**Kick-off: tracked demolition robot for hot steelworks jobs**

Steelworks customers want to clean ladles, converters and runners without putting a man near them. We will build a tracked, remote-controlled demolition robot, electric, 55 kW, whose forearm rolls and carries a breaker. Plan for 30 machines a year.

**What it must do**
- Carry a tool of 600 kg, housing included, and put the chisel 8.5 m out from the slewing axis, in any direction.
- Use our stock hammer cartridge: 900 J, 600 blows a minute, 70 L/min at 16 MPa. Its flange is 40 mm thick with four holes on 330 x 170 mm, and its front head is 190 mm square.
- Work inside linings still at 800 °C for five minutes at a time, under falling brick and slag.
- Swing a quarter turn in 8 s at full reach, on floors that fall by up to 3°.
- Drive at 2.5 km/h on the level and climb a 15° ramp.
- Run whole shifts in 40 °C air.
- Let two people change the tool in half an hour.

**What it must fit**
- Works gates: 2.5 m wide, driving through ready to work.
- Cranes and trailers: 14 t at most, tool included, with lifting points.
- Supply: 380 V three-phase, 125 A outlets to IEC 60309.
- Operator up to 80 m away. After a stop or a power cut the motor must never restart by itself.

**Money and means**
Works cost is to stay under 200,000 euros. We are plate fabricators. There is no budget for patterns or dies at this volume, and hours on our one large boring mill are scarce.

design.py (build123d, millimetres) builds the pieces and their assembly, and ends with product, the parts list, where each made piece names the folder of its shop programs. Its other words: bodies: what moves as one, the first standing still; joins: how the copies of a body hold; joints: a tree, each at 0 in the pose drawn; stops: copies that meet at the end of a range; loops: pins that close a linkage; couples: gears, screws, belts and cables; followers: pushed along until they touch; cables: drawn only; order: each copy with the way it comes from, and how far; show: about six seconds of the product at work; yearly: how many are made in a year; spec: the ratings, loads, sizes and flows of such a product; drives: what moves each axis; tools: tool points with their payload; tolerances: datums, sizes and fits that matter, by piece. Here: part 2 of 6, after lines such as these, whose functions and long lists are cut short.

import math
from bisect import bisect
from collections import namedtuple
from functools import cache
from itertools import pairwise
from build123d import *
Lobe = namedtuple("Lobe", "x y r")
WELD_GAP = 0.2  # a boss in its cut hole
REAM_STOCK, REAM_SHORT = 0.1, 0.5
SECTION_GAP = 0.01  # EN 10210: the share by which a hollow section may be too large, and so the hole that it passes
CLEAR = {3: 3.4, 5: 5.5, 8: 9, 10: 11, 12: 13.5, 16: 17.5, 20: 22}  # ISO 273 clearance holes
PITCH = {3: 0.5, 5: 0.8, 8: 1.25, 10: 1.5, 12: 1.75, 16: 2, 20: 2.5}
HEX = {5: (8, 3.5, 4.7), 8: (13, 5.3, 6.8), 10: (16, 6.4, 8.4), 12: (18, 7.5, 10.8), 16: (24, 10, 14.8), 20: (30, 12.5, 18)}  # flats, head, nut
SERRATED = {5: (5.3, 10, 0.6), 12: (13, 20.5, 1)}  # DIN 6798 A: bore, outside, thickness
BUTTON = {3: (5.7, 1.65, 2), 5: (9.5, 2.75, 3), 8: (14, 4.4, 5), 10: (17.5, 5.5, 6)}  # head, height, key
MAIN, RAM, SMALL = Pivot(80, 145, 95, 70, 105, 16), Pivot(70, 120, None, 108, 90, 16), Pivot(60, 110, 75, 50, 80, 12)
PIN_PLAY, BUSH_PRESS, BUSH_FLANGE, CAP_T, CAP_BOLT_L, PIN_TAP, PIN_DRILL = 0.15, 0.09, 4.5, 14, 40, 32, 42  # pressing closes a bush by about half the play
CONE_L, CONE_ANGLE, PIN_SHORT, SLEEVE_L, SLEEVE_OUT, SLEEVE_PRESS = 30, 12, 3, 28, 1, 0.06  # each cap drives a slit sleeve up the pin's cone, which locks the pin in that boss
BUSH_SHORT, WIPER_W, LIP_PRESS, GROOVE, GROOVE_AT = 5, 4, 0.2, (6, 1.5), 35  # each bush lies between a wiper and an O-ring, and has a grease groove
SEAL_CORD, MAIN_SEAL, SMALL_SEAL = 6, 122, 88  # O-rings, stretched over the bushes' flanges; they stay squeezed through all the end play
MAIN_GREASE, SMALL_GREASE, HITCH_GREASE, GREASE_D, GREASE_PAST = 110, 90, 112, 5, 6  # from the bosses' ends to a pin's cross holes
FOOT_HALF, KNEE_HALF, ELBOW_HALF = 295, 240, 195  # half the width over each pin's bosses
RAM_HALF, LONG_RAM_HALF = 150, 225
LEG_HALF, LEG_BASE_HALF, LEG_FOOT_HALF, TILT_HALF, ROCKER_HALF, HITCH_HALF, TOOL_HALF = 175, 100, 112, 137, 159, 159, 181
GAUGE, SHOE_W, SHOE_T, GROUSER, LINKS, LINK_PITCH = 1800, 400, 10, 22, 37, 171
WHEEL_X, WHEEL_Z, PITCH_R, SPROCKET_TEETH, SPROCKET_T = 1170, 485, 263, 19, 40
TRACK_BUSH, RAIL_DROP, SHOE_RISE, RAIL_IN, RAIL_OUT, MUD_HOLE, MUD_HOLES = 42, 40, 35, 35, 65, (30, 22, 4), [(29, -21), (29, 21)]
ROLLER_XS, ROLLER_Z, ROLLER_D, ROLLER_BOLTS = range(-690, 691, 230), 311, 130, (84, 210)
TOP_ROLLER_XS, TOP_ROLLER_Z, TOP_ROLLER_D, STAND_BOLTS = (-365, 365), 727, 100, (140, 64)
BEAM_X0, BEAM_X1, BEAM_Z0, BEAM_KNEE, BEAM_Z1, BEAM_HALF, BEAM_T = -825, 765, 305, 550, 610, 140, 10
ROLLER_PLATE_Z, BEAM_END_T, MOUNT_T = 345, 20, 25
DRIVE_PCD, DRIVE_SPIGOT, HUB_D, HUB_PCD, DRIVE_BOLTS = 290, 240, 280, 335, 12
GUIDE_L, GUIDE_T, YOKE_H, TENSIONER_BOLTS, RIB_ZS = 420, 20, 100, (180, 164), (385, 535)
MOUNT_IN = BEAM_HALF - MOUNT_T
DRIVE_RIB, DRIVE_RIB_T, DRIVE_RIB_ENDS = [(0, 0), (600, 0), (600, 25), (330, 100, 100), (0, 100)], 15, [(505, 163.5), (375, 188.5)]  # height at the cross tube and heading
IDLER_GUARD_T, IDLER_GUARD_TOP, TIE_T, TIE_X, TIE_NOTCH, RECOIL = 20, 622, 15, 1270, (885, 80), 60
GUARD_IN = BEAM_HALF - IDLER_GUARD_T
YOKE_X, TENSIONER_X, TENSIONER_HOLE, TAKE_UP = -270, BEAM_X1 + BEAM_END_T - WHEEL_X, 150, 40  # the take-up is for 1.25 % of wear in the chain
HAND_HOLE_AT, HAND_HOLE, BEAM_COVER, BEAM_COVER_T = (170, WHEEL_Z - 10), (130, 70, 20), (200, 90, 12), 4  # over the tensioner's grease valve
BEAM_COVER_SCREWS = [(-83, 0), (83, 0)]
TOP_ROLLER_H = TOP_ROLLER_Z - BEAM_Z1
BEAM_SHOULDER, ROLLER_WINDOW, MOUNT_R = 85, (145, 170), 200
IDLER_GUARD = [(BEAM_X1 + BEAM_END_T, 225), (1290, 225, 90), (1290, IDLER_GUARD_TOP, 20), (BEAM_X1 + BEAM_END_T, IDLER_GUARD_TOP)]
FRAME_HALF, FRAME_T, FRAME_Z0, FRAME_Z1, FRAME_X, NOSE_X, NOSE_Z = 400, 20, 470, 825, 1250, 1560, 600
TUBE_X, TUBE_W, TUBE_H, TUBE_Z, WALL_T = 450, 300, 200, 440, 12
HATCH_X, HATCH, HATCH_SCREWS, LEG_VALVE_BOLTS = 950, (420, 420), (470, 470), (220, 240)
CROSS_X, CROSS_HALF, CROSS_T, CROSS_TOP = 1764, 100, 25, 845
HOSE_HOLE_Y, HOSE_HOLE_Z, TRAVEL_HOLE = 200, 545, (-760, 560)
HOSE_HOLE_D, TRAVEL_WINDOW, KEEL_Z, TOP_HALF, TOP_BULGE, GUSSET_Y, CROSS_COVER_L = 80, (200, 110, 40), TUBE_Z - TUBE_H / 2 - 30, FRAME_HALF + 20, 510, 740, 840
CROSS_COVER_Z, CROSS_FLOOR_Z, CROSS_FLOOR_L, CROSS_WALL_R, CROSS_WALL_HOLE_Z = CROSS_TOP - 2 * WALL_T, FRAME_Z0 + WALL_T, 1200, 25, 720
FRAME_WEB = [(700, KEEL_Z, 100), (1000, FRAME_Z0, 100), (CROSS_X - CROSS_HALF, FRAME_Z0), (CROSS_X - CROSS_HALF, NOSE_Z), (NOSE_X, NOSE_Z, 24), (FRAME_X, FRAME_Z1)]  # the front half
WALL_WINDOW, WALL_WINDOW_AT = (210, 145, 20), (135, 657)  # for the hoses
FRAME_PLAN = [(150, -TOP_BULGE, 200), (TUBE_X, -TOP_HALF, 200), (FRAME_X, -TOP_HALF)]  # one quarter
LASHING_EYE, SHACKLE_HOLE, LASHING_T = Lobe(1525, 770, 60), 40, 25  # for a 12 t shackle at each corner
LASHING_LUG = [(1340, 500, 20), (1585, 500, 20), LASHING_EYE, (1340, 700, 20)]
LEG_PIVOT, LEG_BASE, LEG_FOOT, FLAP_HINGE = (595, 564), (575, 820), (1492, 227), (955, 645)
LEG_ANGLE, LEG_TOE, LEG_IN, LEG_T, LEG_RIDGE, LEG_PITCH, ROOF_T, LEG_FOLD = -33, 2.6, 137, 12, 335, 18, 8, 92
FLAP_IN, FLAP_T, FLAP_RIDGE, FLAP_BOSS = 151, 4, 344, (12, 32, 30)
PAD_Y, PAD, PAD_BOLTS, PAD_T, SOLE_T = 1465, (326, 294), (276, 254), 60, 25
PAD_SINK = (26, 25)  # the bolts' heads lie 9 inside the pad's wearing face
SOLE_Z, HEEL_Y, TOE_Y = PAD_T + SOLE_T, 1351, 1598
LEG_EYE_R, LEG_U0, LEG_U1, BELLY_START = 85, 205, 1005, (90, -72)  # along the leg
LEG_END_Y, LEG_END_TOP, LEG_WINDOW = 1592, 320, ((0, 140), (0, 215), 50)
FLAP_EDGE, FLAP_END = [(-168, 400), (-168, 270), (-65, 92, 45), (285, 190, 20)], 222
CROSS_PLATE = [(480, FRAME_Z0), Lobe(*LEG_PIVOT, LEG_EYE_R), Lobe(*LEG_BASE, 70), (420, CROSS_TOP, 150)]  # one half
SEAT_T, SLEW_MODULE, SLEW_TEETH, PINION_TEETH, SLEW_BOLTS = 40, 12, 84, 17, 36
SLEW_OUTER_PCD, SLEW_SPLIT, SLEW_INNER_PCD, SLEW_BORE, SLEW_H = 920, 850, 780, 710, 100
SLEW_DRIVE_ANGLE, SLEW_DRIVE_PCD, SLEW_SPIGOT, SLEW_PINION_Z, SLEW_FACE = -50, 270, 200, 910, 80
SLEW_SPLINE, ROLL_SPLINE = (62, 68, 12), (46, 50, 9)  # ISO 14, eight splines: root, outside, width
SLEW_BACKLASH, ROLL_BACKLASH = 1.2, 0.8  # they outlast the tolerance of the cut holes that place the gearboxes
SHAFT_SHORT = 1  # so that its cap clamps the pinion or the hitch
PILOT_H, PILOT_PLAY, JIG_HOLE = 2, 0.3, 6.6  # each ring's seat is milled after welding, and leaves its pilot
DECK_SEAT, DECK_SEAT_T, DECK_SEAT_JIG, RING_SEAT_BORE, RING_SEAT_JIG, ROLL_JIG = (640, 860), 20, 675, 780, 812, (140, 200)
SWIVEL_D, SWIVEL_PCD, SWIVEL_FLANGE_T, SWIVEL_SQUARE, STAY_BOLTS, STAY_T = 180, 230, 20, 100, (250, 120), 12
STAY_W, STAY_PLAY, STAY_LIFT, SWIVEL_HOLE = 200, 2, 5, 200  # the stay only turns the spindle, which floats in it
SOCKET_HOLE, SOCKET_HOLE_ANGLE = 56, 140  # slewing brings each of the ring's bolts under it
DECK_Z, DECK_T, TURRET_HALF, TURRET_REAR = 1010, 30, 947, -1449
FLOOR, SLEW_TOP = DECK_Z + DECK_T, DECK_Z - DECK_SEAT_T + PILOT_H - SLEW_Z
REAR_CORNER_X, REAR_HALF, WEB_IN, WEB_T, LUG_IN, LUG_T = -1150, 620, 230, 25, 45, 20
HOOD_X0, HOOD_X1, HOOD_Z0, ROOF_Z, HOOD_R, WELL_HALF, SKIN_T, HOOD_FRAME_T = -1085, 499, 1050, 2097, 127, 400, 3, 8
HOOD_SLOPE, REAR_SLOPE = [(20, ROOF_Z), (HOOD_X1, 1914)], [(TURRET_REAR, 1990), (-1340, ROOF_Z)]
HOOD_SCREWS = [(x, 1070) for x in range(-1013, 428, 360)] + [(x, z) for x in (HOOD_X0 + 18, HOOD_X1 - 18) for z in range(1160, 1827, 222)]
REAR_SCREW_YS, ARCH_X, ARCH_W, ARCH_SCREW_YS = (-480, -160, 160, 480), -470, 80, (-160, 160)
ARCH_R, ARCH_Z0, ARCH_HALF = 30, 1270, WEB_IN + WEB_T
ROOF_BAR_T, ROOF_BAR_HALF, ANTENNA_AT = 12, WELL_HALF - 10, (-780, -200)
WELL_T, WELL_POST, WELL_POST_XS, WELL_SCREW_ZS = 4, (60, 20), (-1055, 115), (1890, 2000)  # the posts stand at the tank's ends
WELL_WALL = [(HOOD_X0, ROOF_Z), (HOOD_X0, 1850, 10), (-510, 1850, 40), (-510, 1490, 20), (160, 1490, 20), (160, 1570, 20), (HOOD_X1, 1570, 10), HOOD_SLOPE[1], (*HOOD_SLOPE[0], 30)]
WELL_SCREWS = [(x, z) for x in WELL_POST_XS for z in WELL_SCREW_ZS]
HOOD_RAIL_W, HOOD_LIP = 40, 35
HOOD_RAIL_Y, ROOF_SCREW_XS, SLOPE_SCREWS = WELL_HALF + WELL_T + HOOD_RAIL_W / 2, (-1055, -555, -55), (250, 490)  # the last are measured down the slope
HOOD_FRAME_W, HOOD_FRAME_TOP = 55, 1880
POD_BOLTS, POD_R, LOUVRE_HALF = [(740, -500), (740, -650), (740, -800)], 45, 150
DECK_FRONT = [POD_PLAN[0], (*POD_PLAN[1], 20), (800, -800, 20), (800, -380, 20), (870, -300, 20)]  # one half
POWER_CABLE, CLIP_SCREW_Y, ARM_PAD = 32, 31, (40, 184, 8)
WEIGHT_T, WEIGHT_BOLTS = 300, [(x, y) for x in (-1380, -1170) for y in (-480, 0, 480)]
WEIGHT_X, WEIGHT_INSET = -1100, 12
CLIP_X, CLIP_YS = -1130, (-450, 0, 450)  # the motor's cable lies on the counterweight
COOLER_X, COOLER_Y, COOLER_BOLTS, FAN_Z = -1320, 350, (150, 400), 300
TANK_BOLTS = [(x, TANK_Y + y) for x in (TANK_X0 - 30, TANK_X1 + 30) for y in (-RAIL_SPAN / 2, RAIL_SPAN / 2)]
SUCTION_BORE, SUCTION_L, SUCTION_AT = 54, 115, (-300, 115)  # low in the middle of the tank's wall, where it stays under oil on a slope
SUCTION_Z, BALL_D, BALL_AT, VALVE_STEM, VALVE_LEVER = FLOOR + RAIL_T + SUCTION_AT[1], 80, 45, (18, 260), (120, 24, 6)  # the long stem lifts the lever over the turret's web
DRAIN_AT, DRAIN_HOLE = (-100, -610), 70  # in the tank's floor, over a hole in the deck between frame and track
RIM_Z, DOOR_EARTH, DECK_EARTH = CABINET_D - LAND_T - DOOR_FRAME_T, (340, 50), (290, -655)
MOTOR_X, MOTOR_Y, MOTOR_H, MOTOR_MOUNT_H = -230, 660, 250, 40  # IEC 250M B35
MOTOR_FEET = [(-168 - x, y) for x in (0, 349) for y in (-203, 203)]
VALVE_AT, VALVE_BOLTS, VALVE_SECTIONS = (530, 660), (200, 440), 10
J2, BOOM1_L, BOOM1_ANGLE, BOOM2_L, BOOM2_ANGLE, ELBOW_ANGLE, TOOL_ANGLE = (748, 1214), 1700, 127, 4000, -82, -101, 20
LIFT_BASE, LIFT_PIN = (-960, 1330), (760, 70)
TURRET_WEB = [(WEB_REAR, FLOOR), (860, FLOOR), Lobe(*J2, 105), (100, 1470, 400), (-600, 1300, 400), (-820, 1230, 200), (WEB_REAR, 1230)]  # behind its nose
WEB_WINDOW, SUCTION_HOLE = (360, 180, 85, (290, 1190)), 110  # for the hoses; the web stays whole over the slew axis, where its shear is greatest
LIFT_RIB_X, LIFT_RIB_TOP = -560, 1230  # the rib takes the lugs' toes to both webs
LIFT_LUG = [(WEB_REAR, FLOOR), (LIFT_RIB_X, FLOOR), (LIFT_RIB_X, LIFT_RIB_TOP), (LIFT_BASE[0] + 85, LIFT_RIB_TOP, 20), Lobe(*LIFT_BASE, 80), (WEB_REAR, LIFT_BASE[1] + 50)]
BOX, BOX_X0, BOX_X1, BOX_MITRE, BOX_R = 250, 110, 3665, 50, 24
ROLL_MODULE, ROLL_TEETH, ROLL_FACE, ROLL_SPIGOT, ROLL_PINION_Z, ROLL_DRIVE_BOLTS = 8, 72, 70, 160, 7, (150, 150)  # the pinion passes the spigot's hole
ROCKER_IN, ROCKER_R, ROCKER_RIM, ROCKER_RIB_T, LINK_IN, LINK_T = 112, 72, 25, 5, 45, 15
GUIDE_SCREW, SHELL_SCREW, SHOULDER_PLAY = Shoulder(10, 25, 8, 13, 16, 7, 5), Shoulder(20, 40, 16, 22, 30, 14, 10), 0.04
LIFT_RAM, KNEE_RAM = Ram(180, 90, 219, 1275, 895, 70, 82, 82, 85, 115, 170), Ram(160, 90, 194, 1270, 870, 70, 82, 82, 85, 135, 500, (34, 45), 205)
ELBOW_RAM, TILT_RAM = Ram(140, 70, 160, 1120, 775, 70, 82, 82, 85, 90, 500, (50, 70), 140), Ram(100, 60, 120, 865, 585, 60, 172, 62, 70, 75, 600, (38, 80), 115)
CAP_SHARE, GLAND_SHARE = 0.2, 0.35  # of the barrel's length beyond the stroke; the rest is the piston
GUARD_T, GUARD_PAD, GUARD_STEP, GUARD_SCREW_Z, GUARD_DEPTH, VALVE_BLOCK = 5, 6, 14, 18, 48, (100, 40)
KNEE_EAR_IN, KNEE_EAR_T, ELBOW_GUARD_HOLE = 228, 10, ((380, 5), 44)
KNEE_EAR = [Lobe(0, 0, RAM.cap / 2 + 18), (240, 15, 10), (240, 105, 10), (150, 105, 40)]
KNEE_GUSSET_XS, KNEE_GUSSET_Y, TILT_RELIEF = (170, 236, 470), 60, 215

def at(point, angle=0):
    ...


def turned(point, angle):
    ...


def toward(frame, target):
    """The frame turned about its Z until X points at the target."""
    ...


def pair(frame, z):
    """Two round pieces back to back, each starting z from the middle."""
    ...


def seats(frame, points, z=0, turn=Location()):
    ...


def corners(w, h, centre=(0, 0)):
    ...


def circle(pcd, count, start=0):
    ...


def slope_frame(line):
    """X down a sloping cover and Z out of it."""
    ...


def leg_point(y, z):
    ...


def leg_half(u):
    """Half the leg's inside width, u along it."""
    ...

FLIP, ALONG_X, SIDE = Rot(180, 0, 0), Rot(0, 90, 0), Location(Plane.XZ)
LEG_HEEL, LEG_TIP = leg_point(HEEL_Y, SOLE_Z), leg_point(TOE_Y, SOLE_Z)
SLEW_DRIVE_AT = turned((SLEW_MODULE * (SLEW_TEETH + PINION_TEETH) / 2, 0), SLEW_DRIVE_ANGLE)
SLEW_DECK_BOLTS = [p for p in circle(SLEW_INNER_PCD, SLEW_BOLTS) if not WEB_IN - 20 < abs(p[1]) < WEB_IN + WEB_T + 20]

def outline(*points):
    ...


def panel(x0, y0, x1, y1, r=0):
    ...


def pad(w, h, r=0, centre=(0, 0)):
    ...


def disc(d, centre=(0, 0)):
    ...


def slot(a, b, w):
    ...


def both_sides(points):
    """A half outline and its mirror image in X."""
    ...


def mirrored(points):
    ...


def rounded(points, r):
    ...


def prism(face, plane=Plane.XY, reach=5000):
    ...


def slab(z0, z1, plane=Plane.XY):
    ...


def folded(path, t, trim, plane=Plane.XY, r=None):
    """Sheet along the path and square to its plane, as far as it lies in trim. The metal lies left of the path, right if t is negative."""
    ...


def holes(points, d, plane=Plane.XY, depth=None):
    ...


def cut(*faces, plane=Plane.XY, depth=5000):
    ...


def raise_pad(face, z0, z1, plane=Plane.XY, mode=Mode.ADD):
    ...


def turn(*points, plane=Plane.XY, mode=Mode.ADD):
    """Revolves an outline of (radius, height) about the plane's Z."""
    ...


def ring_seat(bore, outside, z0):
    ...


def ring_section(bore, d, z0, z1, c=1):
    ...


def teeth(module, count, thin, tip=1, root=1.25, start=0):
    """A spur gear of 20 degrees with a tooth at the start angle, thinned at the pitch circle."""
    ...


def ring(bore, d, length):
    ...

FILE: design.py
def bush(size):
    """The flange is the joint's thrust face, and the groove lies over the pin's cross hole."""
    a, b, c, top = size.d / 2, (size.seat + BUSH_PRESS) / 2, size.boss / 2 - 10, size.length + BUSH_FLANGE
    (w, deep), groove = GROOVE, size.length - GROOVE_AT
    with BuildPart() as part:
        turn((a, BUSH_SHORT + 1), (a + 1, BUSH_SHORT), (b - 1, BUSH_SHORT), (b, BUSH_SHORT + 1), (b, size.length), (c, size.length), (c, top), (a + 1, top), (a, top - 1))
        raise_pad(disc(size.d + 2 * deep), groove - w / 2, groove + w / 2, mode=Mode.SUBTRACT)
    return part.part


def wiper(size):
    """Sits in the eye behind the bush, its lip on the pin."""
    a, b, z0, z1 = (size.d - PIN_PLAY) / 2, size.seat / 2, BUSH_SHORT - WIPER_W, BUSH_SHORT
    with BuildPart() as part:
        turn((a - LIP_PRESS, z0), (a + 1.5, z0), (a + 3, z1 - 2), (b - 1.5, z1 - 2), (b - 1.5, z0), (b, z0), (b, z1), (a + 1.5, z1))
    return part.part


def o_ring(bore):
    """Drawn free: it keeps dirt out of the gap between eye and boss."""
    with BuildPart() as part:
        Torus((bore + SEAL_CORD) / 2, SEAL_CORD / 2)
    return part.part


def cone_radius(d, z):
    """Of a pin's end, z beyond the boss's outer face."""
    return (d - PIN_PLAY) / 2 - (z + PIN_SHORT + CONE_L) * math.tan(math.radians(CONE_ANGLE))


def sleeve(d):
    """As its cap has spread it."""
    z0, z1, r = SLEEVE_OUT - SLEEVE_L, SLEEVE_OUT, (d + SLEEVE_PRESS) / 2
    with BuildPart() as part:
        turn((cone_radius(d, z0), z0), (r - 0.5, z0), (r, z0 + 0.5), (r, z1), (cone_radius(d, z1), z1))
        cut(panel(0, -1, d, 1))
    return part.part


def make_main_bush():
    return bush(MAIN)


def make_small_bush():
    return bush(SMALL)


def pin_end(d, half):
    """Radius and height of a pivot pin's end face, and of where its cone begins."""
    return [(cone_radius(d, -PIN_SHORT), half - PIN_SHORT), ((d - PIN_PLAY) / 2, half - PIN_SHORT - CONE_L)]


def pin(end, bolt, grease_z=None):
    """Grease goes in through each cap's bolt, along the tapping hole and out to the bush."""
    (r0, z0), (r, z1) = end
    with BuildPart() as part:
        turn((0, z0), *end, *mirrored(end), (0, -z0))
        for face in pair(Location(), z0):
            tapped(bolt, PIN_TAP, z0 - grease_z + GREASE_PAST if grease_z else PIN_DRILL, Plane(face))
        for z in (grease_z, -grease_z) if grease_z else ():
            raise_pad(disc(GREASE_D, (0, z)), 0, 2 * r, Plane.YZ, Mode.SUBTRACT)
    return part.part


def pivot_pin(size, half, grease=None):
    return pin(pin_end(size.d, half), size.bolt, grease and half - grease)


def tapped(d, thread, drilled, plane):
    """A blind thread under the plane, with the tapping drill's point."""
    r = (d - PITCH[d]) / 2
    turn((0, 0), (d / 2, 0), (d / 2, -thread), (r, -thread), (r, -drilled), (0, -drilled - r * math.tan(math.radians(31))), plane=plane, mode=Mode.SUBTRACT)


def reamed(d, depth, plane):
    """A blind fit under the plane; the drill goes a little deeper than the reamer."""
    r, drilled = d / 2 - REAM_STOCK, depth + REAM_SHORT
    turn((0, 0), (d / 2, 0), (d / 2, -depth), (r, -depth), (r, -drilled), (0, -drilled - r * math.tan(math.radians(31))), plane=plane, mode=Mode.SUBTRACT)


def make_foot_pin():
    return pivot_pin(MAIN, FOOT_HALF, MAIN_GREASE)


def make_knee_pin():
    return pivot_pin(MAIN, KNEE_HALF, MAIN_GREASE)


def make_elbow_pin():
    return pivot_pin(MAIN, ELBOW_HALF, MAIN_GREASE)


def make_ram_pin():
    return pivot_pin(RAM, RAM_HALF)


def make_long_ram_pin():
    return pivot_pin(RAM, LONG_RAM_HALF)


def make_leg_pin():
    return pivot_pin(SMALL, LEG_HALF, SMALL_GREASE)


def make_leg_base_pin():
    return pivot_pin(SMALL, LEG_BASE_HALF)


def make_leg_foot_pin():
    return pivot_pin(SMALL, LEG_FOOT_HALF)


def make_tilt_pin():
    return pivot_pin(SMALL, TILT_HALF, SMALL_GREASE)


def make_rocker_pin():
    return pivot_pin(SMALL, ROCKER_HALF, SMALL_GREASE)


def make_hitch_pin():
    return pivot_pin(SMALL, HITCH_HALF, HITCH_GREASE)


def make_tool_pin():
    return pivot_pin(SMALL, TOOL_HALF, HITCH_GREASE)


def make_main_cap():
    return ring(CLEAR[MAIN.bolt], MAIN.cap, CAP_T)


def make_ram_cap():
    return ring(CLEAR[RAM.bolt], RAM.cap, CAP_T)


def make_small_cap():
    return ring(CLEAR[SMALL.bolt], SMALL.cap, CAP_T)


# Standard fasteners

def hexagon(flats):
    return outline(*circle(flats / math.cos(math.radians(30)), 6))


@cache
def hex_bolt(d, length):
    with BuildPart() as part:
        extrude(hexagon(HEX[d][0]), HEX[d][1])
        raise_pad(disc(d), -length, 0)
    return part.part


@cache
def grease_bolt(d):
    with BuildPart() as part:
        add(hex_bolt(d, CAP_BOLT_L))
        holes([(0, 0)], 4)
    return part.part


@cache
def cap_screw(d, length):
    with BuildPart() as part:
        turn((0, -length), (d / 2, -length), (d / 2, 0), (0.75 * d, 0), (0.75 * d, 0.9 * d), (0.65 * d, d), (0, d))
        raise_pad(hexagon(d - 2), d / 2, d, mode=Mode.SUBTRACT)
    return part.part


@cache
def button_screw(d, length):
    head, high, key = BUTTON[d]
    with BuildPart() as part:
        turn((0, -length), (d / 2, -length), (d / 2, 0), (head / 2, 0), (head / 2, 0.2 * high), (0.42 * head, 0.55 * high), (0.27 * head, high), (0, high))
        raise_pad(hexagon(key), 0.4 * high, high, mode=Mode.SUBTRACT)
    return part.part


@cache
def nut(d):
    with BuildPart() as part:
        extrude(hexagon(HEX[d][0]), HEX[d][2])
        holes([(0, 0)], d)
    return part.part


def serrated_washer(d):
    """Its teeth bite through the paint."""
    bore, outside, t = SERRATED[d]
    with BuildPart() as part:
        extrude(disc(outside), t)
        holes([(0, 0)], bore)
    return part.part


def shoulder_screw(s):
    r, m, tip = (s.d - SHOULDER_PLAY) / 2, s.thread / 2, -s.length - s.thread_l
    with BuildPart() as part:
        turn((0, tip), (m, tip), (m, -s.length), (r - 0.5, -s.length), (r, 0.5 - s.length), (r, 0), (s.head / 2, 0), (s.head / 2, s.high - 1), (s.head / 2 - 1, s.high), (0, s.high))
        raise_pad(hexagon(s.key), 0.4 * s.high, s.high, mode=Mode.SUBTRACT)
    return part.part


def make_flap_screw():
    with BuildPart() as part:
        turn((0, -18), (6, -18), (6, 0), (8, 0), (8, 6), (12, 6), (12, 14), (11, 15), (0, 15))
        raise_pad(hexagon(8), 9, 15, mode=Mode.SUBTRACT)
    return part.part


def make_grease_nipple():
    with BuildPart() as part:
        turn((0, -5.5), (4, -5.5), (4, 3), (2.4, 5), (2.4, 6.5), (3.25, 8), (2, 10.5), (0, 10.5))
        extrude(hexagon(9), 3)
    return part.part


def rubber_mount(d, high, thread):
    with BuildPart() as part:
        turn((0, -1.5 * thread), (thread / 2, -1.5 * thread), (thread / 2, 0), (d / 2, 0), (d / 2, high), (0, high))
        holes([(0, 0)], thread, Plane.XY.offset(high), 1.5 * thread)
    return part.part


# Cylinders and their guards

def eye_radius(ram):
    return ram.pin * 0.85


def dead_length(ram):
    """What the barrel has beyond its stroke, for cap, piston and gland."""
    return ram.closed - ram.neck - ram.base_neck - ram.stroke


def barrel(ram):
    """With its load-holding valve, a grease nipple on its eye, and a tapped pad where it carries a guard."""
    x0, x1, r = ram.base_neck, ram.closed - ram.neck, ram.barrel / 2
    cap, gland = x0 + CAP_SHARE * dead_length(ram), x1 - GLAND_SHARE * dead_length(ram)
    with BuildPart() as part:
        turn((0, x0), (r - 8, x0), (r, x0 + 8), (r, x1 - 4), (r - 4, x1), (0, x1), plane=Plane.YZ)
        raise_pad(outline(Lobe(0, 0, eye_radius(ram)), (x0 + 5, -r / 2), (x0 + 5, r / 2)), -min(ram.base_w, 82) / 2, min(ram.base_w, 82) / 2)
        raise_pad(disc(ram.pin + 30), -ram.base_w / 2, ram.base_w / 2)
        raise_pad(hexagon(11), -eye_radius(ram) - 6, 3 - eye_radius(ram), Plane.YZ)
        if ram.shoulder:
            raise_pad(panel(x0 + 10, 0, x0 + 50, r + GUARD_PAD), -34, 34)
            raise_pad(panel(ram.valve, -35, ram.valve + VALVE_BLOCK[0], 25), -r - VALVE_BLOCK[1], r + VALVE_BLOCK[1])
            holes([(x0 + 30, z) for z in (-GUARD_SCREW_Z, GUARD_SCREW_Z)], 10, Plane.XZ.offset(-r - GUARD_PAD), 14)
        else:
            raise_pad(panel(ram.valve, -r - VALVE_BLOCK[1], ram.valve + VALVE_BLOCK[0], 0), -40, 40)
        turn((0, cap), (ram.bore / 2, cap), (ram.bore / 2, gland), (ram.rod / 2, gland), (ram.rod / 2, x1), (0, x1), plane=Plane.YZ, mode=Mode.SUBTRACT)
        holes([(0, 0)], ram.pin)
    return part.part


def rod(ram):
    """With a grease nipple on its eye, and a bracket that reaches back over the gland where it carries a guard."""
    x0 = ram.base_neck + CAP_SHARE * dead_length(ram) - ram.closed
    x1, r, piston = -ram.neck - GLAND_SHARE * dead_length(ram) - ram.stroke, ram.rod / 2 - 0.05, ram.bore / 2 - 0.05
    over, back = ram.barrel / 2 + 2, ram.barrel / 2 + GUARD_PAD + GUARD_STEP
    with BuildPart() as part:
        turn((0, x0), (piston, x0), (piston, x1), (r, x1), (r, 2 - ram.neck), (0, 2 - ram.neck), plane=Plane.YZ)
        raise_pad(outline(Lobe(0, 0, eye_radius(ram)), (2 - ram.neck, r), (2 - ram.neck, -r)), -min(ram.eye_w, 82) / 2, min(ram.eye_w, 82) / 2)
        raise_pad(disc(ram.pin + 30), -ram.eye_w / 2, ram.eye_w / 2)
        raise_pad(hexagon(11), eye_radius(ram) - 3, eye_radius(ram) + 6, Plane.YZ)
        if ram.shoulder:
            raise_pad(outline((2 - ram.neck, 0), (35 - ram.neck, 0), (14 - ram.neck, back), (2 - ram.bracket, back), (2 - ram.bracket, over), (2 - ram.neck, over)), -30, 30)
            holes([(21 - ram.bracket, z) for z in (-GUARD_SCREW_Z, GUARD_SCREW_Z)], 10, Plane.XZ.offset(-back), 14)
        holes([(0, 0)], ram.pin)
    return part.part


def guard_sizes(ram, outer):
    """Half the inside width, the back's distance from the axis, and where back and screws begin and end."""
    half = (RAM_HALF if ram.pin == RAM.d else TILT_HALF) + 1 + (GUARD_T + 1.5) * outer
    back = ram.barrel / 2 + GUARD_PAD + GUARD_STEP * outer
    screw = ram.bracket - 21 if outer else ram.base_neck + 30
    return half, back, screw - 22, screw, ram.closed - (135 if outer else ram.bracket + 2)


def guard_screws(ram, outer):
    half, back, start, screw, end = guard_sizes(ram, outer)
    return [Pos(screw, back + GUARD_T, z) * Rot(-90, 0, 0) for z in (-GUARD_SCREW_Z, GUARD_SCREW_Z)]


def guard(ram, outer, ears=True, relief=0):
    """One half of a telescopic guard; its ears ride on the pin's caps."""
    half, back, start, screw, end = guard_sizes(ram, outer)
    cap, eave = (RAM if ram.pin == RAM.d else SMALL).cap, back - ram.shoulder[0]
    section = [(-100, -half), (eave, -half), (back, ram.shoulder[1] - half)]
    trim = prism(outline((start, -GUARD_DEPTH), (end, -GUARD_DEPTH, 10), (end, back + 20), (start, back + 20)))
    if relief:
        trim -= prism(panel(0, eave - 10, relief, back + 20)) - slab(8 - ROCKER_IN, ROCKER_IN - 8)
    with BuildPart() as part:
        add(folded(section + mirrored(section), -GUARD_T, trim, Plane.YZ, r=8))
        if ears:
            for z in (half, -half - GUARD_T):
                raise_pad(outline(Lobe(0, 0, cap / 2 + 14), (start, -GUARD_DEPTH), (start, min(eave - 10, GUARD_DEPTH))), z, z + GUARD_T)
            holes([(0, 0)], cap + 1)
        holes([(screw, z) for z in (-GUARD_SCREW_Z, GUARD_SCREW_Z)], CLEAR[10], Plane.XZ)
    return part.part


def make_knee_barrel_guard():
    return guard(KNEE_RAM, False)


def make_knee_rod_guard():
    return guard(KNEE_RAM, True, ears=False)


def make_elbow_barrel_guard():
    return guard(ELBOW_RAM, False)


def make_elbow_rod_guard():
    with BuildPart() as part:
        add(guard(ELBOW_RAM, True))
        holes([ELBOW_GUARD_HOLE[0]], ELBOW_GUARD_HOLE[1])
    return part.part


def make_tilt_barrel_guard():
    return guard(TILT_RAM, False)


def make_tilt_rod_guard():
    """Its shoulders are cut back where the rockers rise through them."""
    return guard(TILT_RAM, True, relief=TILT_RELIEF)


def make_knee_guard_ear():
    """Reaches the pin outside the first boom."""
    with BuildPart() as part:
        extrude(outline(*KNEE_EAR), KNEE_EAR_T)
        holes([(0, 0)], RAM.cap + 1)
    return part.part


def make_knee_guard_gusset():
    half, (x0, x1, x2) = guard_sizes(KNEE_RAM, True)[0] + GUARD_T, KNEE_GUSSET_XS
    with BuildPart() as part:
        extrude(outline((x0, half), (x2, half), (x2, half + 8), (x1, KNEE_EAR_IN), (x0, KNEE_EAR_IN)), KNEE_EAR_T)
    return part.part


# Tracks

def chain_pins(sag):
    """Pins a pitch apart, from the rear of the sprocket round over the top, as many as there is room for."""
    wheel = lambda x, a0, a1: [Vector(x, WHEEL_Z) + Vector(*turned((PITCH_R, 0), a)) for a in range(a0, a1 - 1, -1)]
    top = TOP_ROLLER_Z + TOP_ROLLER_D / 2 + RAIL_DROP + 1
    front, rear = wheel(WHEEL_X, 85, -82), wheel(-WHEEL_X, 262, 180)
    low = [Vector(front[-1].X * f / 40, front[-1].Y - sag * (1 - (f / 40) ** 2)) for f in range(39, -40, -1)]
    path = [*wheel(-WHEEL_X, 180, 95), Vector(TOP_ROLLER_XS[0] - 100, top), Vector(TOP_ROLLER_XS[1] + 100, top), *front, *low, *rear]
    pins = path[:1]
    for a, b in pairwise(path):
        while (b - pins[-1]).length >= LINK_PITCH:
            way, last = (b - a).normalized(), pins[-1] - a
            pins.append(a + way * (last.dot(way) + math.sqrt(LINK_PITCH ** 2 - last.cross(way).length ** 2)))
    return pins


@cache
def track_pins():
    """The lower run hangs as slack as the chain's length lets it."""
    return chain_pins((bisect(range(1500), LINKS, key=lambda tenths: len(chain_pins(tenths / 10))) - 1) / 10)


def make_track():
    """Link chain with triple-grouser shoes, bought as one group."""
    pins, parts = track_pins(), []
    top = SHOE_RISE + SHOE_T
    ribs = [p for x in (58, 0, -58) for p in ((x + 9, top), (x + 5, top + GROUSER), (x - 5, top + GROUSER), (x - 9, top))]
    shoe = prism(outline((-85, SHOE_RISE), (85, SHOE_RISE), (85, top), *ribs, (-85, top)), reach=SHOE_W / 2)
    shoe -= [prism(pad(*MUD_HOLE, p), Plane.XZ) for p in MUD_HOLES]
    for k, (a, b) in enumerate(pairwise([*pins, pins[0]])):
        place, half = toward(Pos((a + b) / 2), Pos(b)), (b - a).length / 2
        link = outline(Lobe(-half, 0, 30), (-half + 20, -RAIL_DROP), (half - 20, -RAIL_DROP), Lobe(half, 0, 30), (55, SHOE_RISE + 2), (-55, SHOE_RISE + 2))
        z0, z1 = (RAIL_IN, RAIL_OUT - 8) if k % 2 else (RAIL_IN + 8, RAIL_OUT)
        parts += [place * shoe, *[place * Solid.extrude(Pos(0, 0, z) * link, (0, 0, z1 - z0)) for z in (z0, -z1)]]
        parts.append(prism(disc(TRACK_BUSH, (a.X, a.Y)), reach=RAIL_OUT + 4))
    with BuildPart() as part:
        add(parts)
    return part.part


def make_sprocket():
    r = TRACK_BUSH / 2 + 2
    with BuildPart() as part:
        raise_pad(disc(2 * PITCH_R + 24), -SPROCKET_T / 2, SPROCKET_T / 2)
        cut(*[Rot(0, 0, 180 + 360 * k / SPROCKET_TEETH) * outline(Lobe(PITCH_R + 1.9, 0, r), (PITCH_R + 30, -r - 22), (PITCH_R + 30, r + 22)) for k in range(SPROCKET_TEETH)])
        holes([(0, 0)], HUB_D + 0.2)
        holes(circle(HUB_PCD, DRIVE_BOLTS), CLEAR[16])
    return part.part


def make_travel_motor():
    """Z points inward; the stub carries the hub's bearings."""
    with BuildPart() as part:
        turn((0, -100), (100, -100), (100, 90), (165, 90), (165, MOUNT_IN), (DRIVE_SPIGOT / 2 - 0.3, MOUNT_IN), (DRIVE_SPIGOT / 2 - 0.3, 150), (100, 160), (100, 225), (0, 225))
        raise_pad(pad(150, 160, 15), 225, 290)
        holes(circle(DRIVE_PCD, DRIVE_BOLTS), 16, Plane.XY.offset(MOUNT_IN), 24)
    return part.part


def make_travel_hub():
    z, r = SPROCKET_T / 2, HUB_D / 2
    with BuildPart() as part:
        turn((0, -160), (r - 35, -160), (r - 30, -150), (r - 10, -150), (r, -140), (r, z), (188, z), (188, z + 30), (r, z + 30), (r, 89.5), (100.05, 89.5), (100.05, -100.5), (0, -100.5))
        holes(circle(HUB_PCD, DRIVE_BOLTS), 16)
    return part.part


def make_idler():
    tread = PITCH_R * math.cos(2 * math.pi / SPROCKET_TEETH) - RAIL_DROP - 0.3
    half = [(68, 35), (68, 65), (20, 75), (20, tread - 40), (RAIL_OUT, tread - 25), (RAIL_OUT, tread), (RAIL_IN - 2, tread), (RAIL_IN - 8, tread + 18)]
    with BuildPart() as part:
        turn(*[(r, z) for z, r in both_sides(half)])
    return part.part


def make_idler_yoke():
    """Slides between the guide bars; its rod ends in the tensioner."""
    inside, h, x = GUARD_IN - 1, YOKE_H / 2 - 1, TENSIONER_X - RECOIL
    with BuildPart() as part:
        raise_pad(panel(YOKE_X, -h, 70, h, 10), -inside, inside)
        raise_pad(panel(YOKE_X + 35, -h, 70, h), -69, 69, mode=Mode.SUBTRACT)
        raise_pad(disc(69.9), -69, 69)
        turn((0, x - 30), (44.9, x - 30), (44.9, x), (39.9, x), (39.9, YOKE_X), (0, YOKE_X), plane=Plane.YZ)
    return part.part


def make_tensioner():
    """The recoil spring, caged at its preload round the grease cylinder, whose valve points out along Z."""
    coils = [p for x in range(TENSIONER_X - 380, TENSIONER_X - 30, 44) for p in ((55, x), (72, x + 8), (72, x + 26), (55, x + 34))]
    x0, x1, valve = TENSIONER_X - 2 * RECOIL - 30, TENSIONER_X - RECOIL + TAKE_UP, HAND_HOLE_AT[0] - WHEEL_X
    with BuildPart() as part:
        turn((0, valve - 25), (25, valve - 25), (25, TENSIONER_X - 400), (55, TENSIONER_X - 400), *coils, (55, TENSIONER_X), (0, TENSIONER_X), plane=Plane.YZ)
        raise_pad(Pos(valve, 0) * hexagon(24), 0, 55)
        raise_pad(disc(10, (valve, 0)), 55, 70)
        raise_pad(pad(TENSIONER_BOLTS[0] + 32, TENSIONER_BOLTS[1] + 32, 15), TENSIONER_X, TENSIONER_X + 20, Plane.YZ)
        turn((0, x0), (45, x0), (45, x1), (40, x1), (40, YOKE_X), (0, YOKE_X), plane=Plane.YZ, mode=Mode.SUBTRACT)
        holes(corners(*TENSIONER_BOLTS), CLEAR[12], Plane.YZ.offset(TENSIONER_X), 21)
    return part.part


def make_roller():
    r = ROLLER_D / 2
    half = [(82, 22.5), (82, r + 12), (RAIL_OUT + 8, r + 12), (RAIL_OUT + 3, r), (RAIL_IN - 5, r), (20, r - 15)]
    with BuildPart() as part:
        turn(*[(r, z) for z, r in both_sides(half)])
    return part.part


def make_roller_axle():
    top = ROLLER_PLATE_Z - ROLLER_Z
    with BuildPart() as part:
        raise_pad(disc(44.9), -85, 85)
        for z0, z1 in ((83, 126), (-126, -83)):
            raise_pad(outline((-58, top), (-58, top - 25), (-29, top - 25), (-29, -30, 20), (29, -30, 20), (29, top - 25), (58, top - 25), (58, top)), z0, z1)
        holes(corners(*ROLLER_BOLTS), CLEAR[12], Plane.XZ)
    return part.part


def make_top_roller():
    r = TOP_ROLLER_D / 2
    with BuildPart() as part:
        turn((0, 85), (r - 20, 85), (r - 5, 75), (r, 68), (r, -68), (20, -68), (20, 60), (0, 60))
    return part.part


def make_top_roller_stand():
    with BuildPart() as part:
        extrude(pad(STAND_BOLTS[0] + 36, STAND_BOLTS[1] + 36, 12), 15)
        raise_pad(outline((-30, 15), (30, 15), (112, 55), (112, TOP_ROLLER_H + 30, 10), (69, TOP_ROLLER_H + 30, 10), (69, 60), (-30, 35)), -35, 35, Plane.YZ)
        raise_pad(disc(39.9, (0, TOP_ROLLER_H)), -70, 59.5, Plane.XZ)
        holes(corners(*STAND_BOLTS), CLEAR[10])
    return part.part

# Lower frame

def beam_section():
    return both_sides([(BEAM_HALF, BEAM_Z0), (BEAM_HALF, BEAM_KNEE), (BEAM_HALF - BEAM_SHOULDER, BEAM_Z1)])


def make_track_beam():
    outer_wall = Plane(SIDE * Pos(*HAND_HOLE_AT, BEAM_HALF))
    with BuildPart() as part:
        add(folded(beam_section(), BEAM_T, slab(BEAM_X0, BEAM_X1, Plane.YZ), Plane.YZ))
        holes([p for x in TOP_ROLLER_XS for p in corners(*STAND_BOLTS, (x, 0))], 10)
        cut(pad(*HAND_HOLE), plane=outer_wall, depth=2 * BEAM_T)
        holes(BEAM_COVER_SCREWS, 10, outer_wall, 2 * BEAM_T)
    return part.part


def make_left_track_beam():
    return left(make_track_beam())


def make_beam_cover():
    with BuildPart() as part:
        extrude(pad(*BEAM_COVER), BEAM_COVER_T)
        holes(BEAM_COVER_SCREWS, CLEAR[10])
    return part.part


def make_roller_plate():
    half, (length, w) = BEAM_HALF - BEAM_T, ROLLER_WINDOW
    with BuildPart() as part:
        extrude(panel(BEAM_X0, -half, BEAM_X1, half), FRAME_T)
        cut(*[pad(length, w, 10, (x, 0)) for x in ROLLER_XS[:-1]], panel(ROLLER_XS[-1] - length / 2, -w / 2, BEAM_X1 + BEAM_END_T, w / 2, 10))
        holes([p for x in ROLLER_XS for p in corners(*ROLLER_BOLTS, (x, 0))], 12)
    return part.part


def make_beam_end():
    with BuildPart() as part:
        extrude(panel(-BEAM_HALF, ROLLER_PLATE_Z, BEAM_HALF, IDLER_GUARD_TOP, 4), BEAM_END_T)
        holes([(0, WHEEL_Z)], TENSIONER_HOLE)
        holes(corners(*TENSIONER_BOLTS[::-1], (0, WHEEL_Z)), 12)
    return part.part


def make_drive_mount():
    x = BEAM_X0 - BEAM_END_T
    with BuildPart() as part:
        extrude(outline(Lobe(-WHEEL_X, WHEEL_Z, MOUNT_R), (x, ROLLER_PLATE_Z - 20), (x, BEAM_Z1)), MOUNT_T)
        holes([(-WHEEL_X, WHEEL_Z)], DRIVE_SPIGOT)
        holes([(x - WHEEL_X, y + WHEEL_Z) for x, y in circle(DRIVE_PCD, DRIVE_BOLTS)], CLEAR[16])
    return part.part


def make_drive_rib():
    """Two of them tie the drive mount to the cross tube."""
    with BuildPart() as part:
        extrude(outline(*DRIVE_RIB), DRIVE_RIB_T)
    return part.part


def make_idler_guard():
    with BuildPart() as part:
        extrude(outline(*IDLER_GUARD), IDLER_GUARD_T)
    return part.part


def make_idler_tie():
    """Closes the guards to a box, above and below the yoke."""
    x, half = TIE_NOTCH
    with BuildPart() as part:
        extrude(panel(BEAM_X1 + BEAM_END_T, -GUARD_IN, TIE_X, GUARD_IN), TIE_T)
        cut(panel(x, -half, TIE_X + half, half, 40))
    return part.part


def make_guide_bar():
    with BuildPart() as part:
        extrude(panel(0, 0, GUIDE_L, GUIDE_T), GUIDE_T)
    return part.part


def make_frame_web():
    """The cross tubes lie on the sills of their windows."""
    w, h = TUBE_W * (1 + SECTION_GAP), TUBE_H * (1 + SECTION_GAP)
    with BuildPart() as part:
        extrude(outline(*both_sides(FRAME_WEB)), FRAME_T)
        cut(*[pad(w, h, BOX_R, (x, TUBE_Z + (h - TUBE_H) / 2)) for x in (-TUBE_X, TUBE_X)], pad(*TRAVEL_WINDOW, TRAVEL_HOLE))
    return part.part


def make_frame_wall():
    """Stands on a cross tube, under the front or rear of the slew ring."""
    with BuildPart() as part:
        extrude(panel(FRAME_T - FRAME_HALF, TUBE_Z + TUBE_H / 2, FRAME_HALF - FRAME_T, FRAME_Z1), FRAME_T)
        cut(*[pad(*WALL_WINDOW, p) for p in both_sides([WALL_WINDOW_AT])])
    return part.part


def box_section(w, h, x0, x1):
    with BuildPart() as part:
        raise_pad(pad(w, h, BOX_R), x0, x1, Plane.YZ)
        cut(pad(w - 2 * WALL_T, h - 2 * WALL_T, BOX_R - WALL_T), plane=Plane.YZ)
    return part.part


def make_cross_tube():
    return box_section(TUBE_W, TUBE_H, BEAM_HALF - GAUGE / 2, GAUGE / 2 - BEAM_HALF)


def make_frame_gusset():
    z = TUBE_Z + TUBE_H / 2
    with BuildPart() as part:
        extrude(outline((FRAME_HALF, z), (GUSSET_Y, z), (GUSSET_Y, z + FRAME_T), (TOP_HALF, FRAME_Z1 - 10), (FRAME_HALF, FRAME_Z1 - 10)), FRAME_T)
    return part.part


def make_lashing_lug():
    """Lapped onto a frame web; the machine is lifted and chained down by four of them."""
    with BuildPart() as part:
        extrude(outline(*LASHING_LUG), LASHING_T)
        holes([LASHING_EYE[:2]], SHACKLE_HOLE)
    return part.part


def make_frame_top():
    with BuildPart() as part:
        extrude(outline(*both_sides(FRAME_PLAN + mirrored(FRAME_PLAN))), FRAME_T)
        cut(pad(*HATCH, 40, (HATCH_X, 0)))
        holes([(0, 0)], SWIVEL_D + 1)
        holes(circle(SWIVEL_PCD, 4, 45), 12)
        holes(corners(*HATCH_SCREWS, (HATCH_X, 0)), 12)
    return part.part


def make_frame_nose():
    with BuildPart() as part:
        add(folded([(FRAME_X, FRAME_Z1), (NOSE_X, NOSE_Z), (CROSS_X - CROSS_HALF, NOSE_Z)], WALL_T, slab(-FRAME_HALF, FRAME_HALF)))
    return part.part


def make_belly_plate():
    half = FRAME_HALF - FRAME_T
    with BuildPart() as part:
        extrude(panel(TUBE_X + TUBE_W / 2, -half, CROSS_X - CROSS_HALF, half), WALL_T)
        holes(corners(*LEG_VALVE_BOLTS, (HATCH_X, 0)), 12)
    return part.part


def make_frame_hatch():
    with BuildPart() as part:
        extrude(pad(HATCH_SCREWS[0] + 50, HATCH_SCREWS[1] + 50, 25), GUARD_T)
        holes(corners(*HATCH_SCREWS), CLEAR[12])
    return part.part


def make_ring_seat():
    with BuildPart() as part:
        extrude(disc(SLEW_OUTER_PCD + 60), SEAT_T)
        holes([(0, 0)], RING_SEAT_BORE)
        holes(circle(RING_SEAT_JIG, 4), JIG_HOLE)
        ring_seat(SLEW_SPLIT, SLEW_OUTER_PCD + 70, SEAT_T - PILOT_H)
        holes(circle(SLEW_OUTER_PCD, SLEW_BOLTS), 20)
    return part.part


def cross_plate(hoses):
    with BuildPart() as part:
        extrude(outline(*both_sides(CROSS_PLATE)), CROSS_T)
        holes(both_sides([LEG_PIVOT, LEG_BASE]), SMALL.boss + WELD_GAP)
        if hoses:
            holes(both_sides([(HOSE_HOLE_Y, HOSE_HOLE_Z)]), HOSE_HOLE_D)
    return part.part


def make_cross_front():
    return cross_plate(False)


def make_cross_back():
    return cross_plate(True)


def make_cross_cover():
    with BuildPart() as part:
        extrude(pad(CROSS_COVER_L, 2 * (CROSS_HALF - CROSS_T)), WALL_T)
    return part.part


def make_cross_floor():
    """Runs out under the legs' pivots, so that both plates bear a foot's push fore or aft."""
    with BuildPart() as part:
        extrude(pad(CROSS_FLOOR_L, 2 * (CROSS_HALF - CROSS_T)), FRAME_T)
    return part.part


def make_cross_wall():
    """Carries a frame web on through the beam's box. Its round corners clear the welds and let water out."""
    half = CROSS_HALF - CROSS_T
    with BuildPart() as part:
        extrude(panel(-half, CROSS_FLOOR_Z + FRAME_T, half, CROSS_COVER_Z, CROSS_WALL_R), WALL_T)
        holes([(0, CROSS_WALL_HOLE_Z)], HOSE_HOLE_D)
    return part.part


def valve_bank(sections, bolts, high):
    """Sections with their coils side by side along Y, on a foot; the first bears the socket."""
    w = (bolts[1] - 60) / sections
    with BuildPart() as part:
        extrude(pad(bolts[0] + 36, bolts[1] + 36, 10), 12)
        for k in range(sections):
            y = (k - (sections - 1) / 2) * w
            raise_pad(pad(bolts[0] - 50, w - 2, 0, (0, y)), 12, high)
            raise_pad(disc(w - 8, (y, high - 45)), -bolts[0] / 2 - 20, bolts[0] / 2 + 20, Plane.YZ)
        raise_pad(panel(-20, 5 - bolts[1] / 2, 20, 35 - bolts[1] / 2, 4), 45, 75)
        holes(corners(*bolts), CLEAR[12], depth=13)
    return part.part


# Outriggers

def leg_eave(u):
    """Where the leg's ridged back lies on its side plate."""
    return LEG_RIDGE - (leg_half(u) + LEG_T) * math.tan(math.radians(LEG_PITCH)) - 0.1


def make_leg_side():
    """The two sides close toward the foot, so the bosses pass through them at a slant."""
    toe = math.radians(LEG_TOE)
    on_plate = lambda p, w=LEG_T / 2: ((p[0] - w * math.sin(toe)) / math.cos(toe), p[1])
    with BuildPart() as part:
        extrude(outline(Lobe(0, 0, LEG_EYE_R), on_plate(LEG_HEEL, LEG_T), on_plate(LEG_TIP, LEG_T), (LEG_U1, leg_eave(LEG_U1)), (LEG_U0, leg_eave(LEG_U0))), LEG_T)
        holes([on_plate((0, 0)), on_plate(leg_point(*LEG_FOOT))], SMALL.boss + 0.7)
        holes([on_plate(leg_point(*FLAP_HINGE))], FLAP_BOSS[1] + 0.6)
    return part.part


def ridge(half, top):
    eave = top - half * math.tan(math.radians(LEG_PITCH))
    return [(eave, -half), (top, 0), (eave, half)]


def make_leg_back():
    plan = [(u, s * (leg_half(u) + LEG_T + 3)) for u, s in ((LEG_U0, -1), (LEG_U1 + 12, -1), (LEG_U1 + 12, 1), (LEG_U0, 1))]
    with BuildPart() as part:
        add(folded(ridge(200, LEG_RIDGE), -ROOF_T, prism(outline(*plan), Plane.XZ), Plane.YZ))
    return part.part


def leg_web(a, b, trim):
    """A plate between the leg's sides from a to b; its metal lies to the left."""
    plan = [(u, s * (leg_half(u) - 0.1)) for u, s in ((0, -1), (1200, -1), (1200, 1), (0, 1))]
    return folded([a, b], ROOF_T, prism(outline(*plan), Plane.XZ) & trim)


def make_leg_belly():
    with BuildPart() as part:
        add(leg_web(BELLY_START, (LEG_HEEL[0] - 8, LEG_HEEL[1] + 8), slab(-200, 200)))
    return part.part


def make_leg_end():
    a, b = leg_point(LEG_END_Y, SOLE_Z + 1), leg_point(LEG_END_Y, LEG_END_TOP)
    window = prism(slot(*LEG_WINDOW), Plane(at(leg_point(LEG_END_Y, 0), -LEG_ANGLE) * Location(Plane.ZY)), 50)
    with BuildPart() as part:
        add(leg_web(a, b, prism(outline((0, -200), *ridge(200, LEG_RIDGE - 3), (0, 200)), Plane.YZ) - window))
    return part.part


def pad_plate(t):
    with BuildPart() as part:
        extrude(pad(*PAD, 15), t)
        holes(corners(*PAD_BOLTS), CLEAR[16])
    return part.part


def make_sole():
    return pad_plate(SOLE_T)


def make_foot_pad():
    with BuildPart() as part:
        add(pad_plate(PAD_T))
        cut(*[disc(PAD_SINK[0], p) for p in corners(*PAD_BOLTS)], depth=PAD_SINK[1])
    return part.part


def make_flap_boss():
    return ring(*FLAP_BOSS)


def make_flap():
    hinge = leg_point(*FLAP_HINGE)
    side = outline(*FLAP_EDGE, (hinge[0] + 26, hinge[1] + 18, 15), (FLAP_END, hinge[1] + 18), (FLAP_END, FLAP_EDGE[0][1]))
    with BuildPart() as part:
        add(folded([(0, -FLAP_IN), *ridge(FLAP_IN, FLAP_RIDGE), (0, FLAP_IN)], -FLAP_T, prism(side), Plane.YZ))
        holes([hinge], 16.4)
    return part.part


# Slew ring, swivel and drives

def make_slew_outer_ring():
    with BuildPart() as part:
        turn(*ring_section(SLEW_SPLIT, SLEW_OUTER_PCD + 50, -PILOT_H, SLEW_H, 0.5))
        raise_pad(teeth(SLEW_MODULE, SLEW_TEETH, SLEW_BACKLASH, start=SLEW_DRIVE_ANGLE) - disc(SLEW_OUTER_PCD + 40), SLEW_H - 72, SLEW_H - 2)
        turn(*race(SLEW_SPLIT / 2, 55, 0), mode=Mode.SUBTRACT)
        holes(circle(SLEW_OUTER_PCD, SLEW_BOLTS), CLEAR[20])
    return part.part


def race(r, z, play):
    """The row of balls between two rings, drawn as a ridge."""
    return [(r - 5, z - 20 + play), (r + 15 - play, z), (r - 5, z + 20 - play)]


def make_slew_inner_ring():
    with BuildPart() as part:
        turn(*ring_section(SLEW_BORE, SLEW_SPLIT - 0.2, 10, SLEW_TOP, 0.5))
        turn(*race(SLEW_SPLIT / 2, 55, 0.1))
        holes(SLEW_DECK_BOLTS, 20, Plane.XY.offset(SLEW_TOP), 45)
    return part.part


def spline(size, play=0):
    root, outside, w = (v - play for v in size)
    return (disc(root) + [Rot(0, 0, 45 * k) * pad(outside + 2, w) for k in range(4)]) & disc(outside)


def pinion(module, face, bore):
    with BuildPart() as part:
        extrude(teeth(module, PINION_TEETH, 0), face)
        raise_pad(spline(bore), 0, face, mode=Mode.SUBTRACT)
    return part.part


def make_slew_pinion():
    return pinion(SLEW_MODULE, SLEW_FACE, SLEW_SPLINE)


def make_roll_pinion():
    return pinion(ROLL_MODULE, ROLL_FACE, ROLL_SPLINE)


def output_shaft(size, z0, z1, bolt):
    """A gearbox's splined shaft; the pinion sits from z0 to z1."""
    r = size[1] / 2 - 0.02
    with BuildPart() as part:
        turn((0, z1), (r + 6, z1), (r + 6, 100), (r + 15, 100), (r + 15, 130), (0, 130))
        raise_pad(spline(size, 0.04), z0 + SHAFT_SHORT, z1)
        holes([(0, 0)], bolt, Plane.XY.offset(z0 + SHAFT_SHORT), PIN_TAP)
    return part.part


def shaft_room(d):
    r = d / 2 + 0.03
    turn((0, -100), (r + 6, -100), (r + 6, 99.9), (r + 15, 99.9), (r + 15, 130.1), (0, 130.1), mode=Mode.SUBTRACT)


def make_slew_drive():
    """Planetary gearbox, brake and piston motor with its valve block."""
    with BuildPart() as part:
        turn((0, -DECK_T - 10), (SLEW_SPIGOT / 2 - 0.3, -DECK_T - 10), (SLEW_SPIGOT / 2 - 0.3, 0), (152, 0), (152, 25), (112, 25), (112, 240), (90, 255), (90, 330), (75, 340), (75, 440), (0, 440))
        raise_pad(pad(150, 150, 12), 440, 510)
        shaft_room(SLEW_SPLINE[1])
        holes(circle(SLEW_DRIVE_PCD, 8, 22.5), CLEAR[16])
    return part.part


def make_slew_shaft():
    return output_shaft(SLEW_SPLINE, SLEW_PINION_Z - FLOOR, SLEW_PINION_Z + SLEW_FACE - FLOOR, 16)


def make_swivel_housing():
    """Bolted under the frame's top, so that it drops out through the open belly."""
    r, z = SWIVEL_D / 2, -FRAME_T - SWIVEL_FLANGE_T
    with BuildPart() as part:
        turn((0, -260), (r, -260), (r, z), (r + 42, z), (r + 42, -FRAME_T), (r, -FRAME_T), (r, 17), (r - 3, 20), (60, 20), (60, -200), (70, -200), (70, -230), (0, -230))
        holes(circle(SWIVEL_PCD, 4, 45), CLEAR[12])
    return part.part


def make_swivel_spindle():
    top = FLOOR - FRAME_Z1 - FRAME_T
    with BuildPart() as part:
        turn((0, -229.9), (69.9, -229.9), (69.9, -200.1), (59.95, -200.1), (59.95, 25), (90, 45), (90, top - STAY_LIFT), (0, top - STAY_LIFT))
        raise_pad(pad(SWIVEL_SQUARE, SWIVEL_SQUARE, 12), top - STAY_LIFT, top + 130)
    return part.part


def make_swivel_stay():
    with BuildPart() as part:
        extrude(pad(STAY_BOLTS[0] + 50, STAY_W, 20), STAY_T)
        cut(pad(SWIVEL_SQUARE + STAY_PLAY, SWIVEL_SQUARE + STAY_PLAY, 12))
        holes(corners(*STAY_BOLTS), CLEAR[12])
    return part.part


# Turret frame

def rear_plan(inset=0):
    return [(REAR_CORNER_X, inset - TURRET_HALF), (TURRET_REAR + inset, -REAR_HALF), (TURRET_REAR + inset, REAR_HALF), (REAR_CORNER_X, TURRET_HALF - inset)]


def make_deck():
    with BuildPart() as part:
        extrude(outline(*rounded(rear_plan(), 45)[::-1], *DECK_FRONT, *mirrored(DECK_FRONT)), DECK_T)
        holes([(0, 0)], SWIVEL_HOLE)
        holes([turned((SLEW_OUTER_PCD / 2, 0), SOCKET_HOLE_ANGLE)], SOCKET_HOLE)
        holes([SLEW_DRIVE_AT], SLEW_SPIGOT)
        holes([DRAIN_AT], DRAIN_HOLE)
        holes(SLEW_DECK_BOLTS + WEIGHT_BOLTS, CLEAR[20])
        holes(POD_BOLTS + mirrored(POD_BOLTS), CLEAR[10])
        holes([(MOTOR_X + x, MOTOR_Y + y) for x, y in MOTOR_FEET], 20)
        holes([(SLEW_DRIVE_AT[0] + x, SLEW_DRIVE_AT[1] + y) for x, y in circle(SLEW_DRIVE_PCD, 8, 22.5 + SLEW_DRIVE_ANGLE)] + TANK_BOLTS, 16)
        holes(corners(*STAY_BOLTS) + corners(*VALVE_BOLTS, VALVE_AT) + [DECK_EARTH], 12)
        for y in REAR_SCREW_YS:
            tapped(8, 18, 24, Plane((TURRET_REAR, y, DECK_T / 2), z_dir=(-1, 0, 0)))
    return part.part


def make_deck_seat():
    with BuildPart() as part:
        extrude(disc(DECK_SEAT[1]), DECK_SEAT_T)
        holes([(0, 0)], DECK_SEAT[0])
        holes(circle(DECK_SEAT_JIG, 4), JIG_HOLE)
        ring_seat(SLEW_BORE, DECK_SEAT[1] + 10, 0)
        holes(SLEW_DECK_BOLTS, CLEAR[20])
    return part.part


def make_turret_web():
    with BuildPart() as part:
        extrude(outline(*TURRET_WEB), WEB_T)
        holes([J2], MAIN.boss + WELD_GAP)
        holes([(SUCTION_AT[0], SUCTION_Z)], SUCTION_HOLE)
        cut(pad(*WEB_WINDOW))
    return part.part


def make_turret_wall():
    with BuildPart() as part:
        extrude(panel(-WEB_IN - WEB_T, FLOOR, WEB_IN + WEB_T, LIFT_BASE[1] + 60, 5), LUG_T)
    return part.part


def make_lift_lug():
    with BuildPart() as part:
        extrude(outline(*LIFT_LUG), LUG_T)
        holes([LIFT_BASE], RAM.boss + WELD_GAP)
    return part.part


def make_lift_rib():
    with BuildPart() as part:
        extrude(panel(-WEB_IN, FLOOR, WEB_IN, LIFT_RIB_TOP), WEB_T)
    return part.part


def make_hood_frame():
    x0, x1, w, top = HOOD_X0, HOOD_X1, HOOD_FRAME_W, HOOD_FRAME_TOP
    with BuildPart() as part:
        extrude(outline((x0, FLOOR), (x1, FLOOR), (x1, top), (x1 - w, top), (x1 - w, FLOOR + w, 30), (x0 + w, FLOOR + w, 30), (x0 + w, top), (x0, top)), HOOD_FRAME_T)
        holes(HOOD_SCREWS, 8)
    return part.part


def make_roof_arch():
    """Flat bar, bent."""
    top = ROOF_Z - ROOF_BAR_T - HOOD_FRAME_T
    with BuildPart() as part:
        add(folded([(-ARCH_HALF, ARCH_Z0), (-ARCH_HALF, top), (ARCH_HALF, top), (ARCH_HALF, ARCH_Z0)], HOOD_FRAME_T, slab(ARCH_X - ARCH_W / 2, ARCH_X + ARCH_W / 2, Plane.YZ), Plane.YZ, ARCH_R))
        holes([(ARCH_X, y) for y in ARCH_SCREW_YS], 8)
    return part.part


def make_roof_bar():
    """Carries the roof between the hoods."""
    with BuildPart() as part:
        extrude(pad(ARCH_W, 2 * ROOF_BAR_HALF, 10), ROOF_BAR_T)
        holes([(0, y) for y in ARCH_SCREW_YS], CLEAR[8])
    return part.part


def make_well_post():
    with BuildPart() as part:
        extrude(panel(-WELL_POST[0] / 2, FLOOR, WELL_POST[0] / 2, WELL_SCREW_ZS[-1] + 25), WELL_POST[1])
        holes([(0, z) for z in WELL_SCREW_ZS], 10)
    return part.part


def make_well_wall():
    """Carries a hood's inner edge and keeps rubble from the power unit; it comes off to let tank or motor out."""
    with BuildPart() as part:
        extrude(outline(*WELL_WALL), WELL_T)
        holes(WELL_SCREWS, CLEAR[10])
    return part.part


def hood_top_screws(y):
    """On the hood's underside: those of its roof, then those of its slope."""
    return [Pos(x, y, ROOF_Z) for x in ROOF_SCREW_XS] + seats(Location(slope_frame(HOOD_SLOPE)), [(s, y) for s in SLOPE_SCREWS])


def make_hood_rail():
    """Flat bar along the top of a well wall."""
    with BuildPart() as part:
        add(folded([(HOOD_X0, ROOF_Z), *HOOD_SLOPE], -HOOD_FRAME_T, slab(-HOOD_RAIL_W / 2, HOOD_RAIL_W / 2, Plane.XZ), Plane.XZ))
        for screw in hood_top_screws(0):
            holes([(0, 0)], 8, Plane(screw), 20)
    return part.part


def make_counterweight():
    (x0, y0), (x1, y1) = rear_plan(WEIGHT_INSET)[:2]
    half = [(WEIGHT_X, y0), (x0 + WEIGHT_INSET, y0, 30), (x1, y1 + 5, 50)]
    with BuildPart() as part:
        extrude(outline(*half, *mirrored(half)), WEIGHT_T)
        for p in WEIGHT_BOLTS:
            tapped(20, 45, 55, Plane((*p, 0), z_dir=(0, 0, -1)))
        for p in corners(*COOLER_BOLTS, (COOLER_X, -COOLER_Y)) + corners(*COOLER_BOLTS, (COOLER_X, COOLER_Y)):
            tapped(12, 24, 32, Plane((*p, WEIGHT_T)))
        for y in CLIP_YS:
            tapped(8, 18, 24, Plane((CLIP_X - CLIP_SCREW_Y, y, WEIGHT_T)))
    return part.part


# Covers

def roof_section(z0):
    return [(-TURRET_HALF, z0), (-TURRET_HALF, ROOF_Z, HOOD_R), (TURRET_HALF, ROOF_Z, HOOD_R), (TURRET_HALF, z0)]
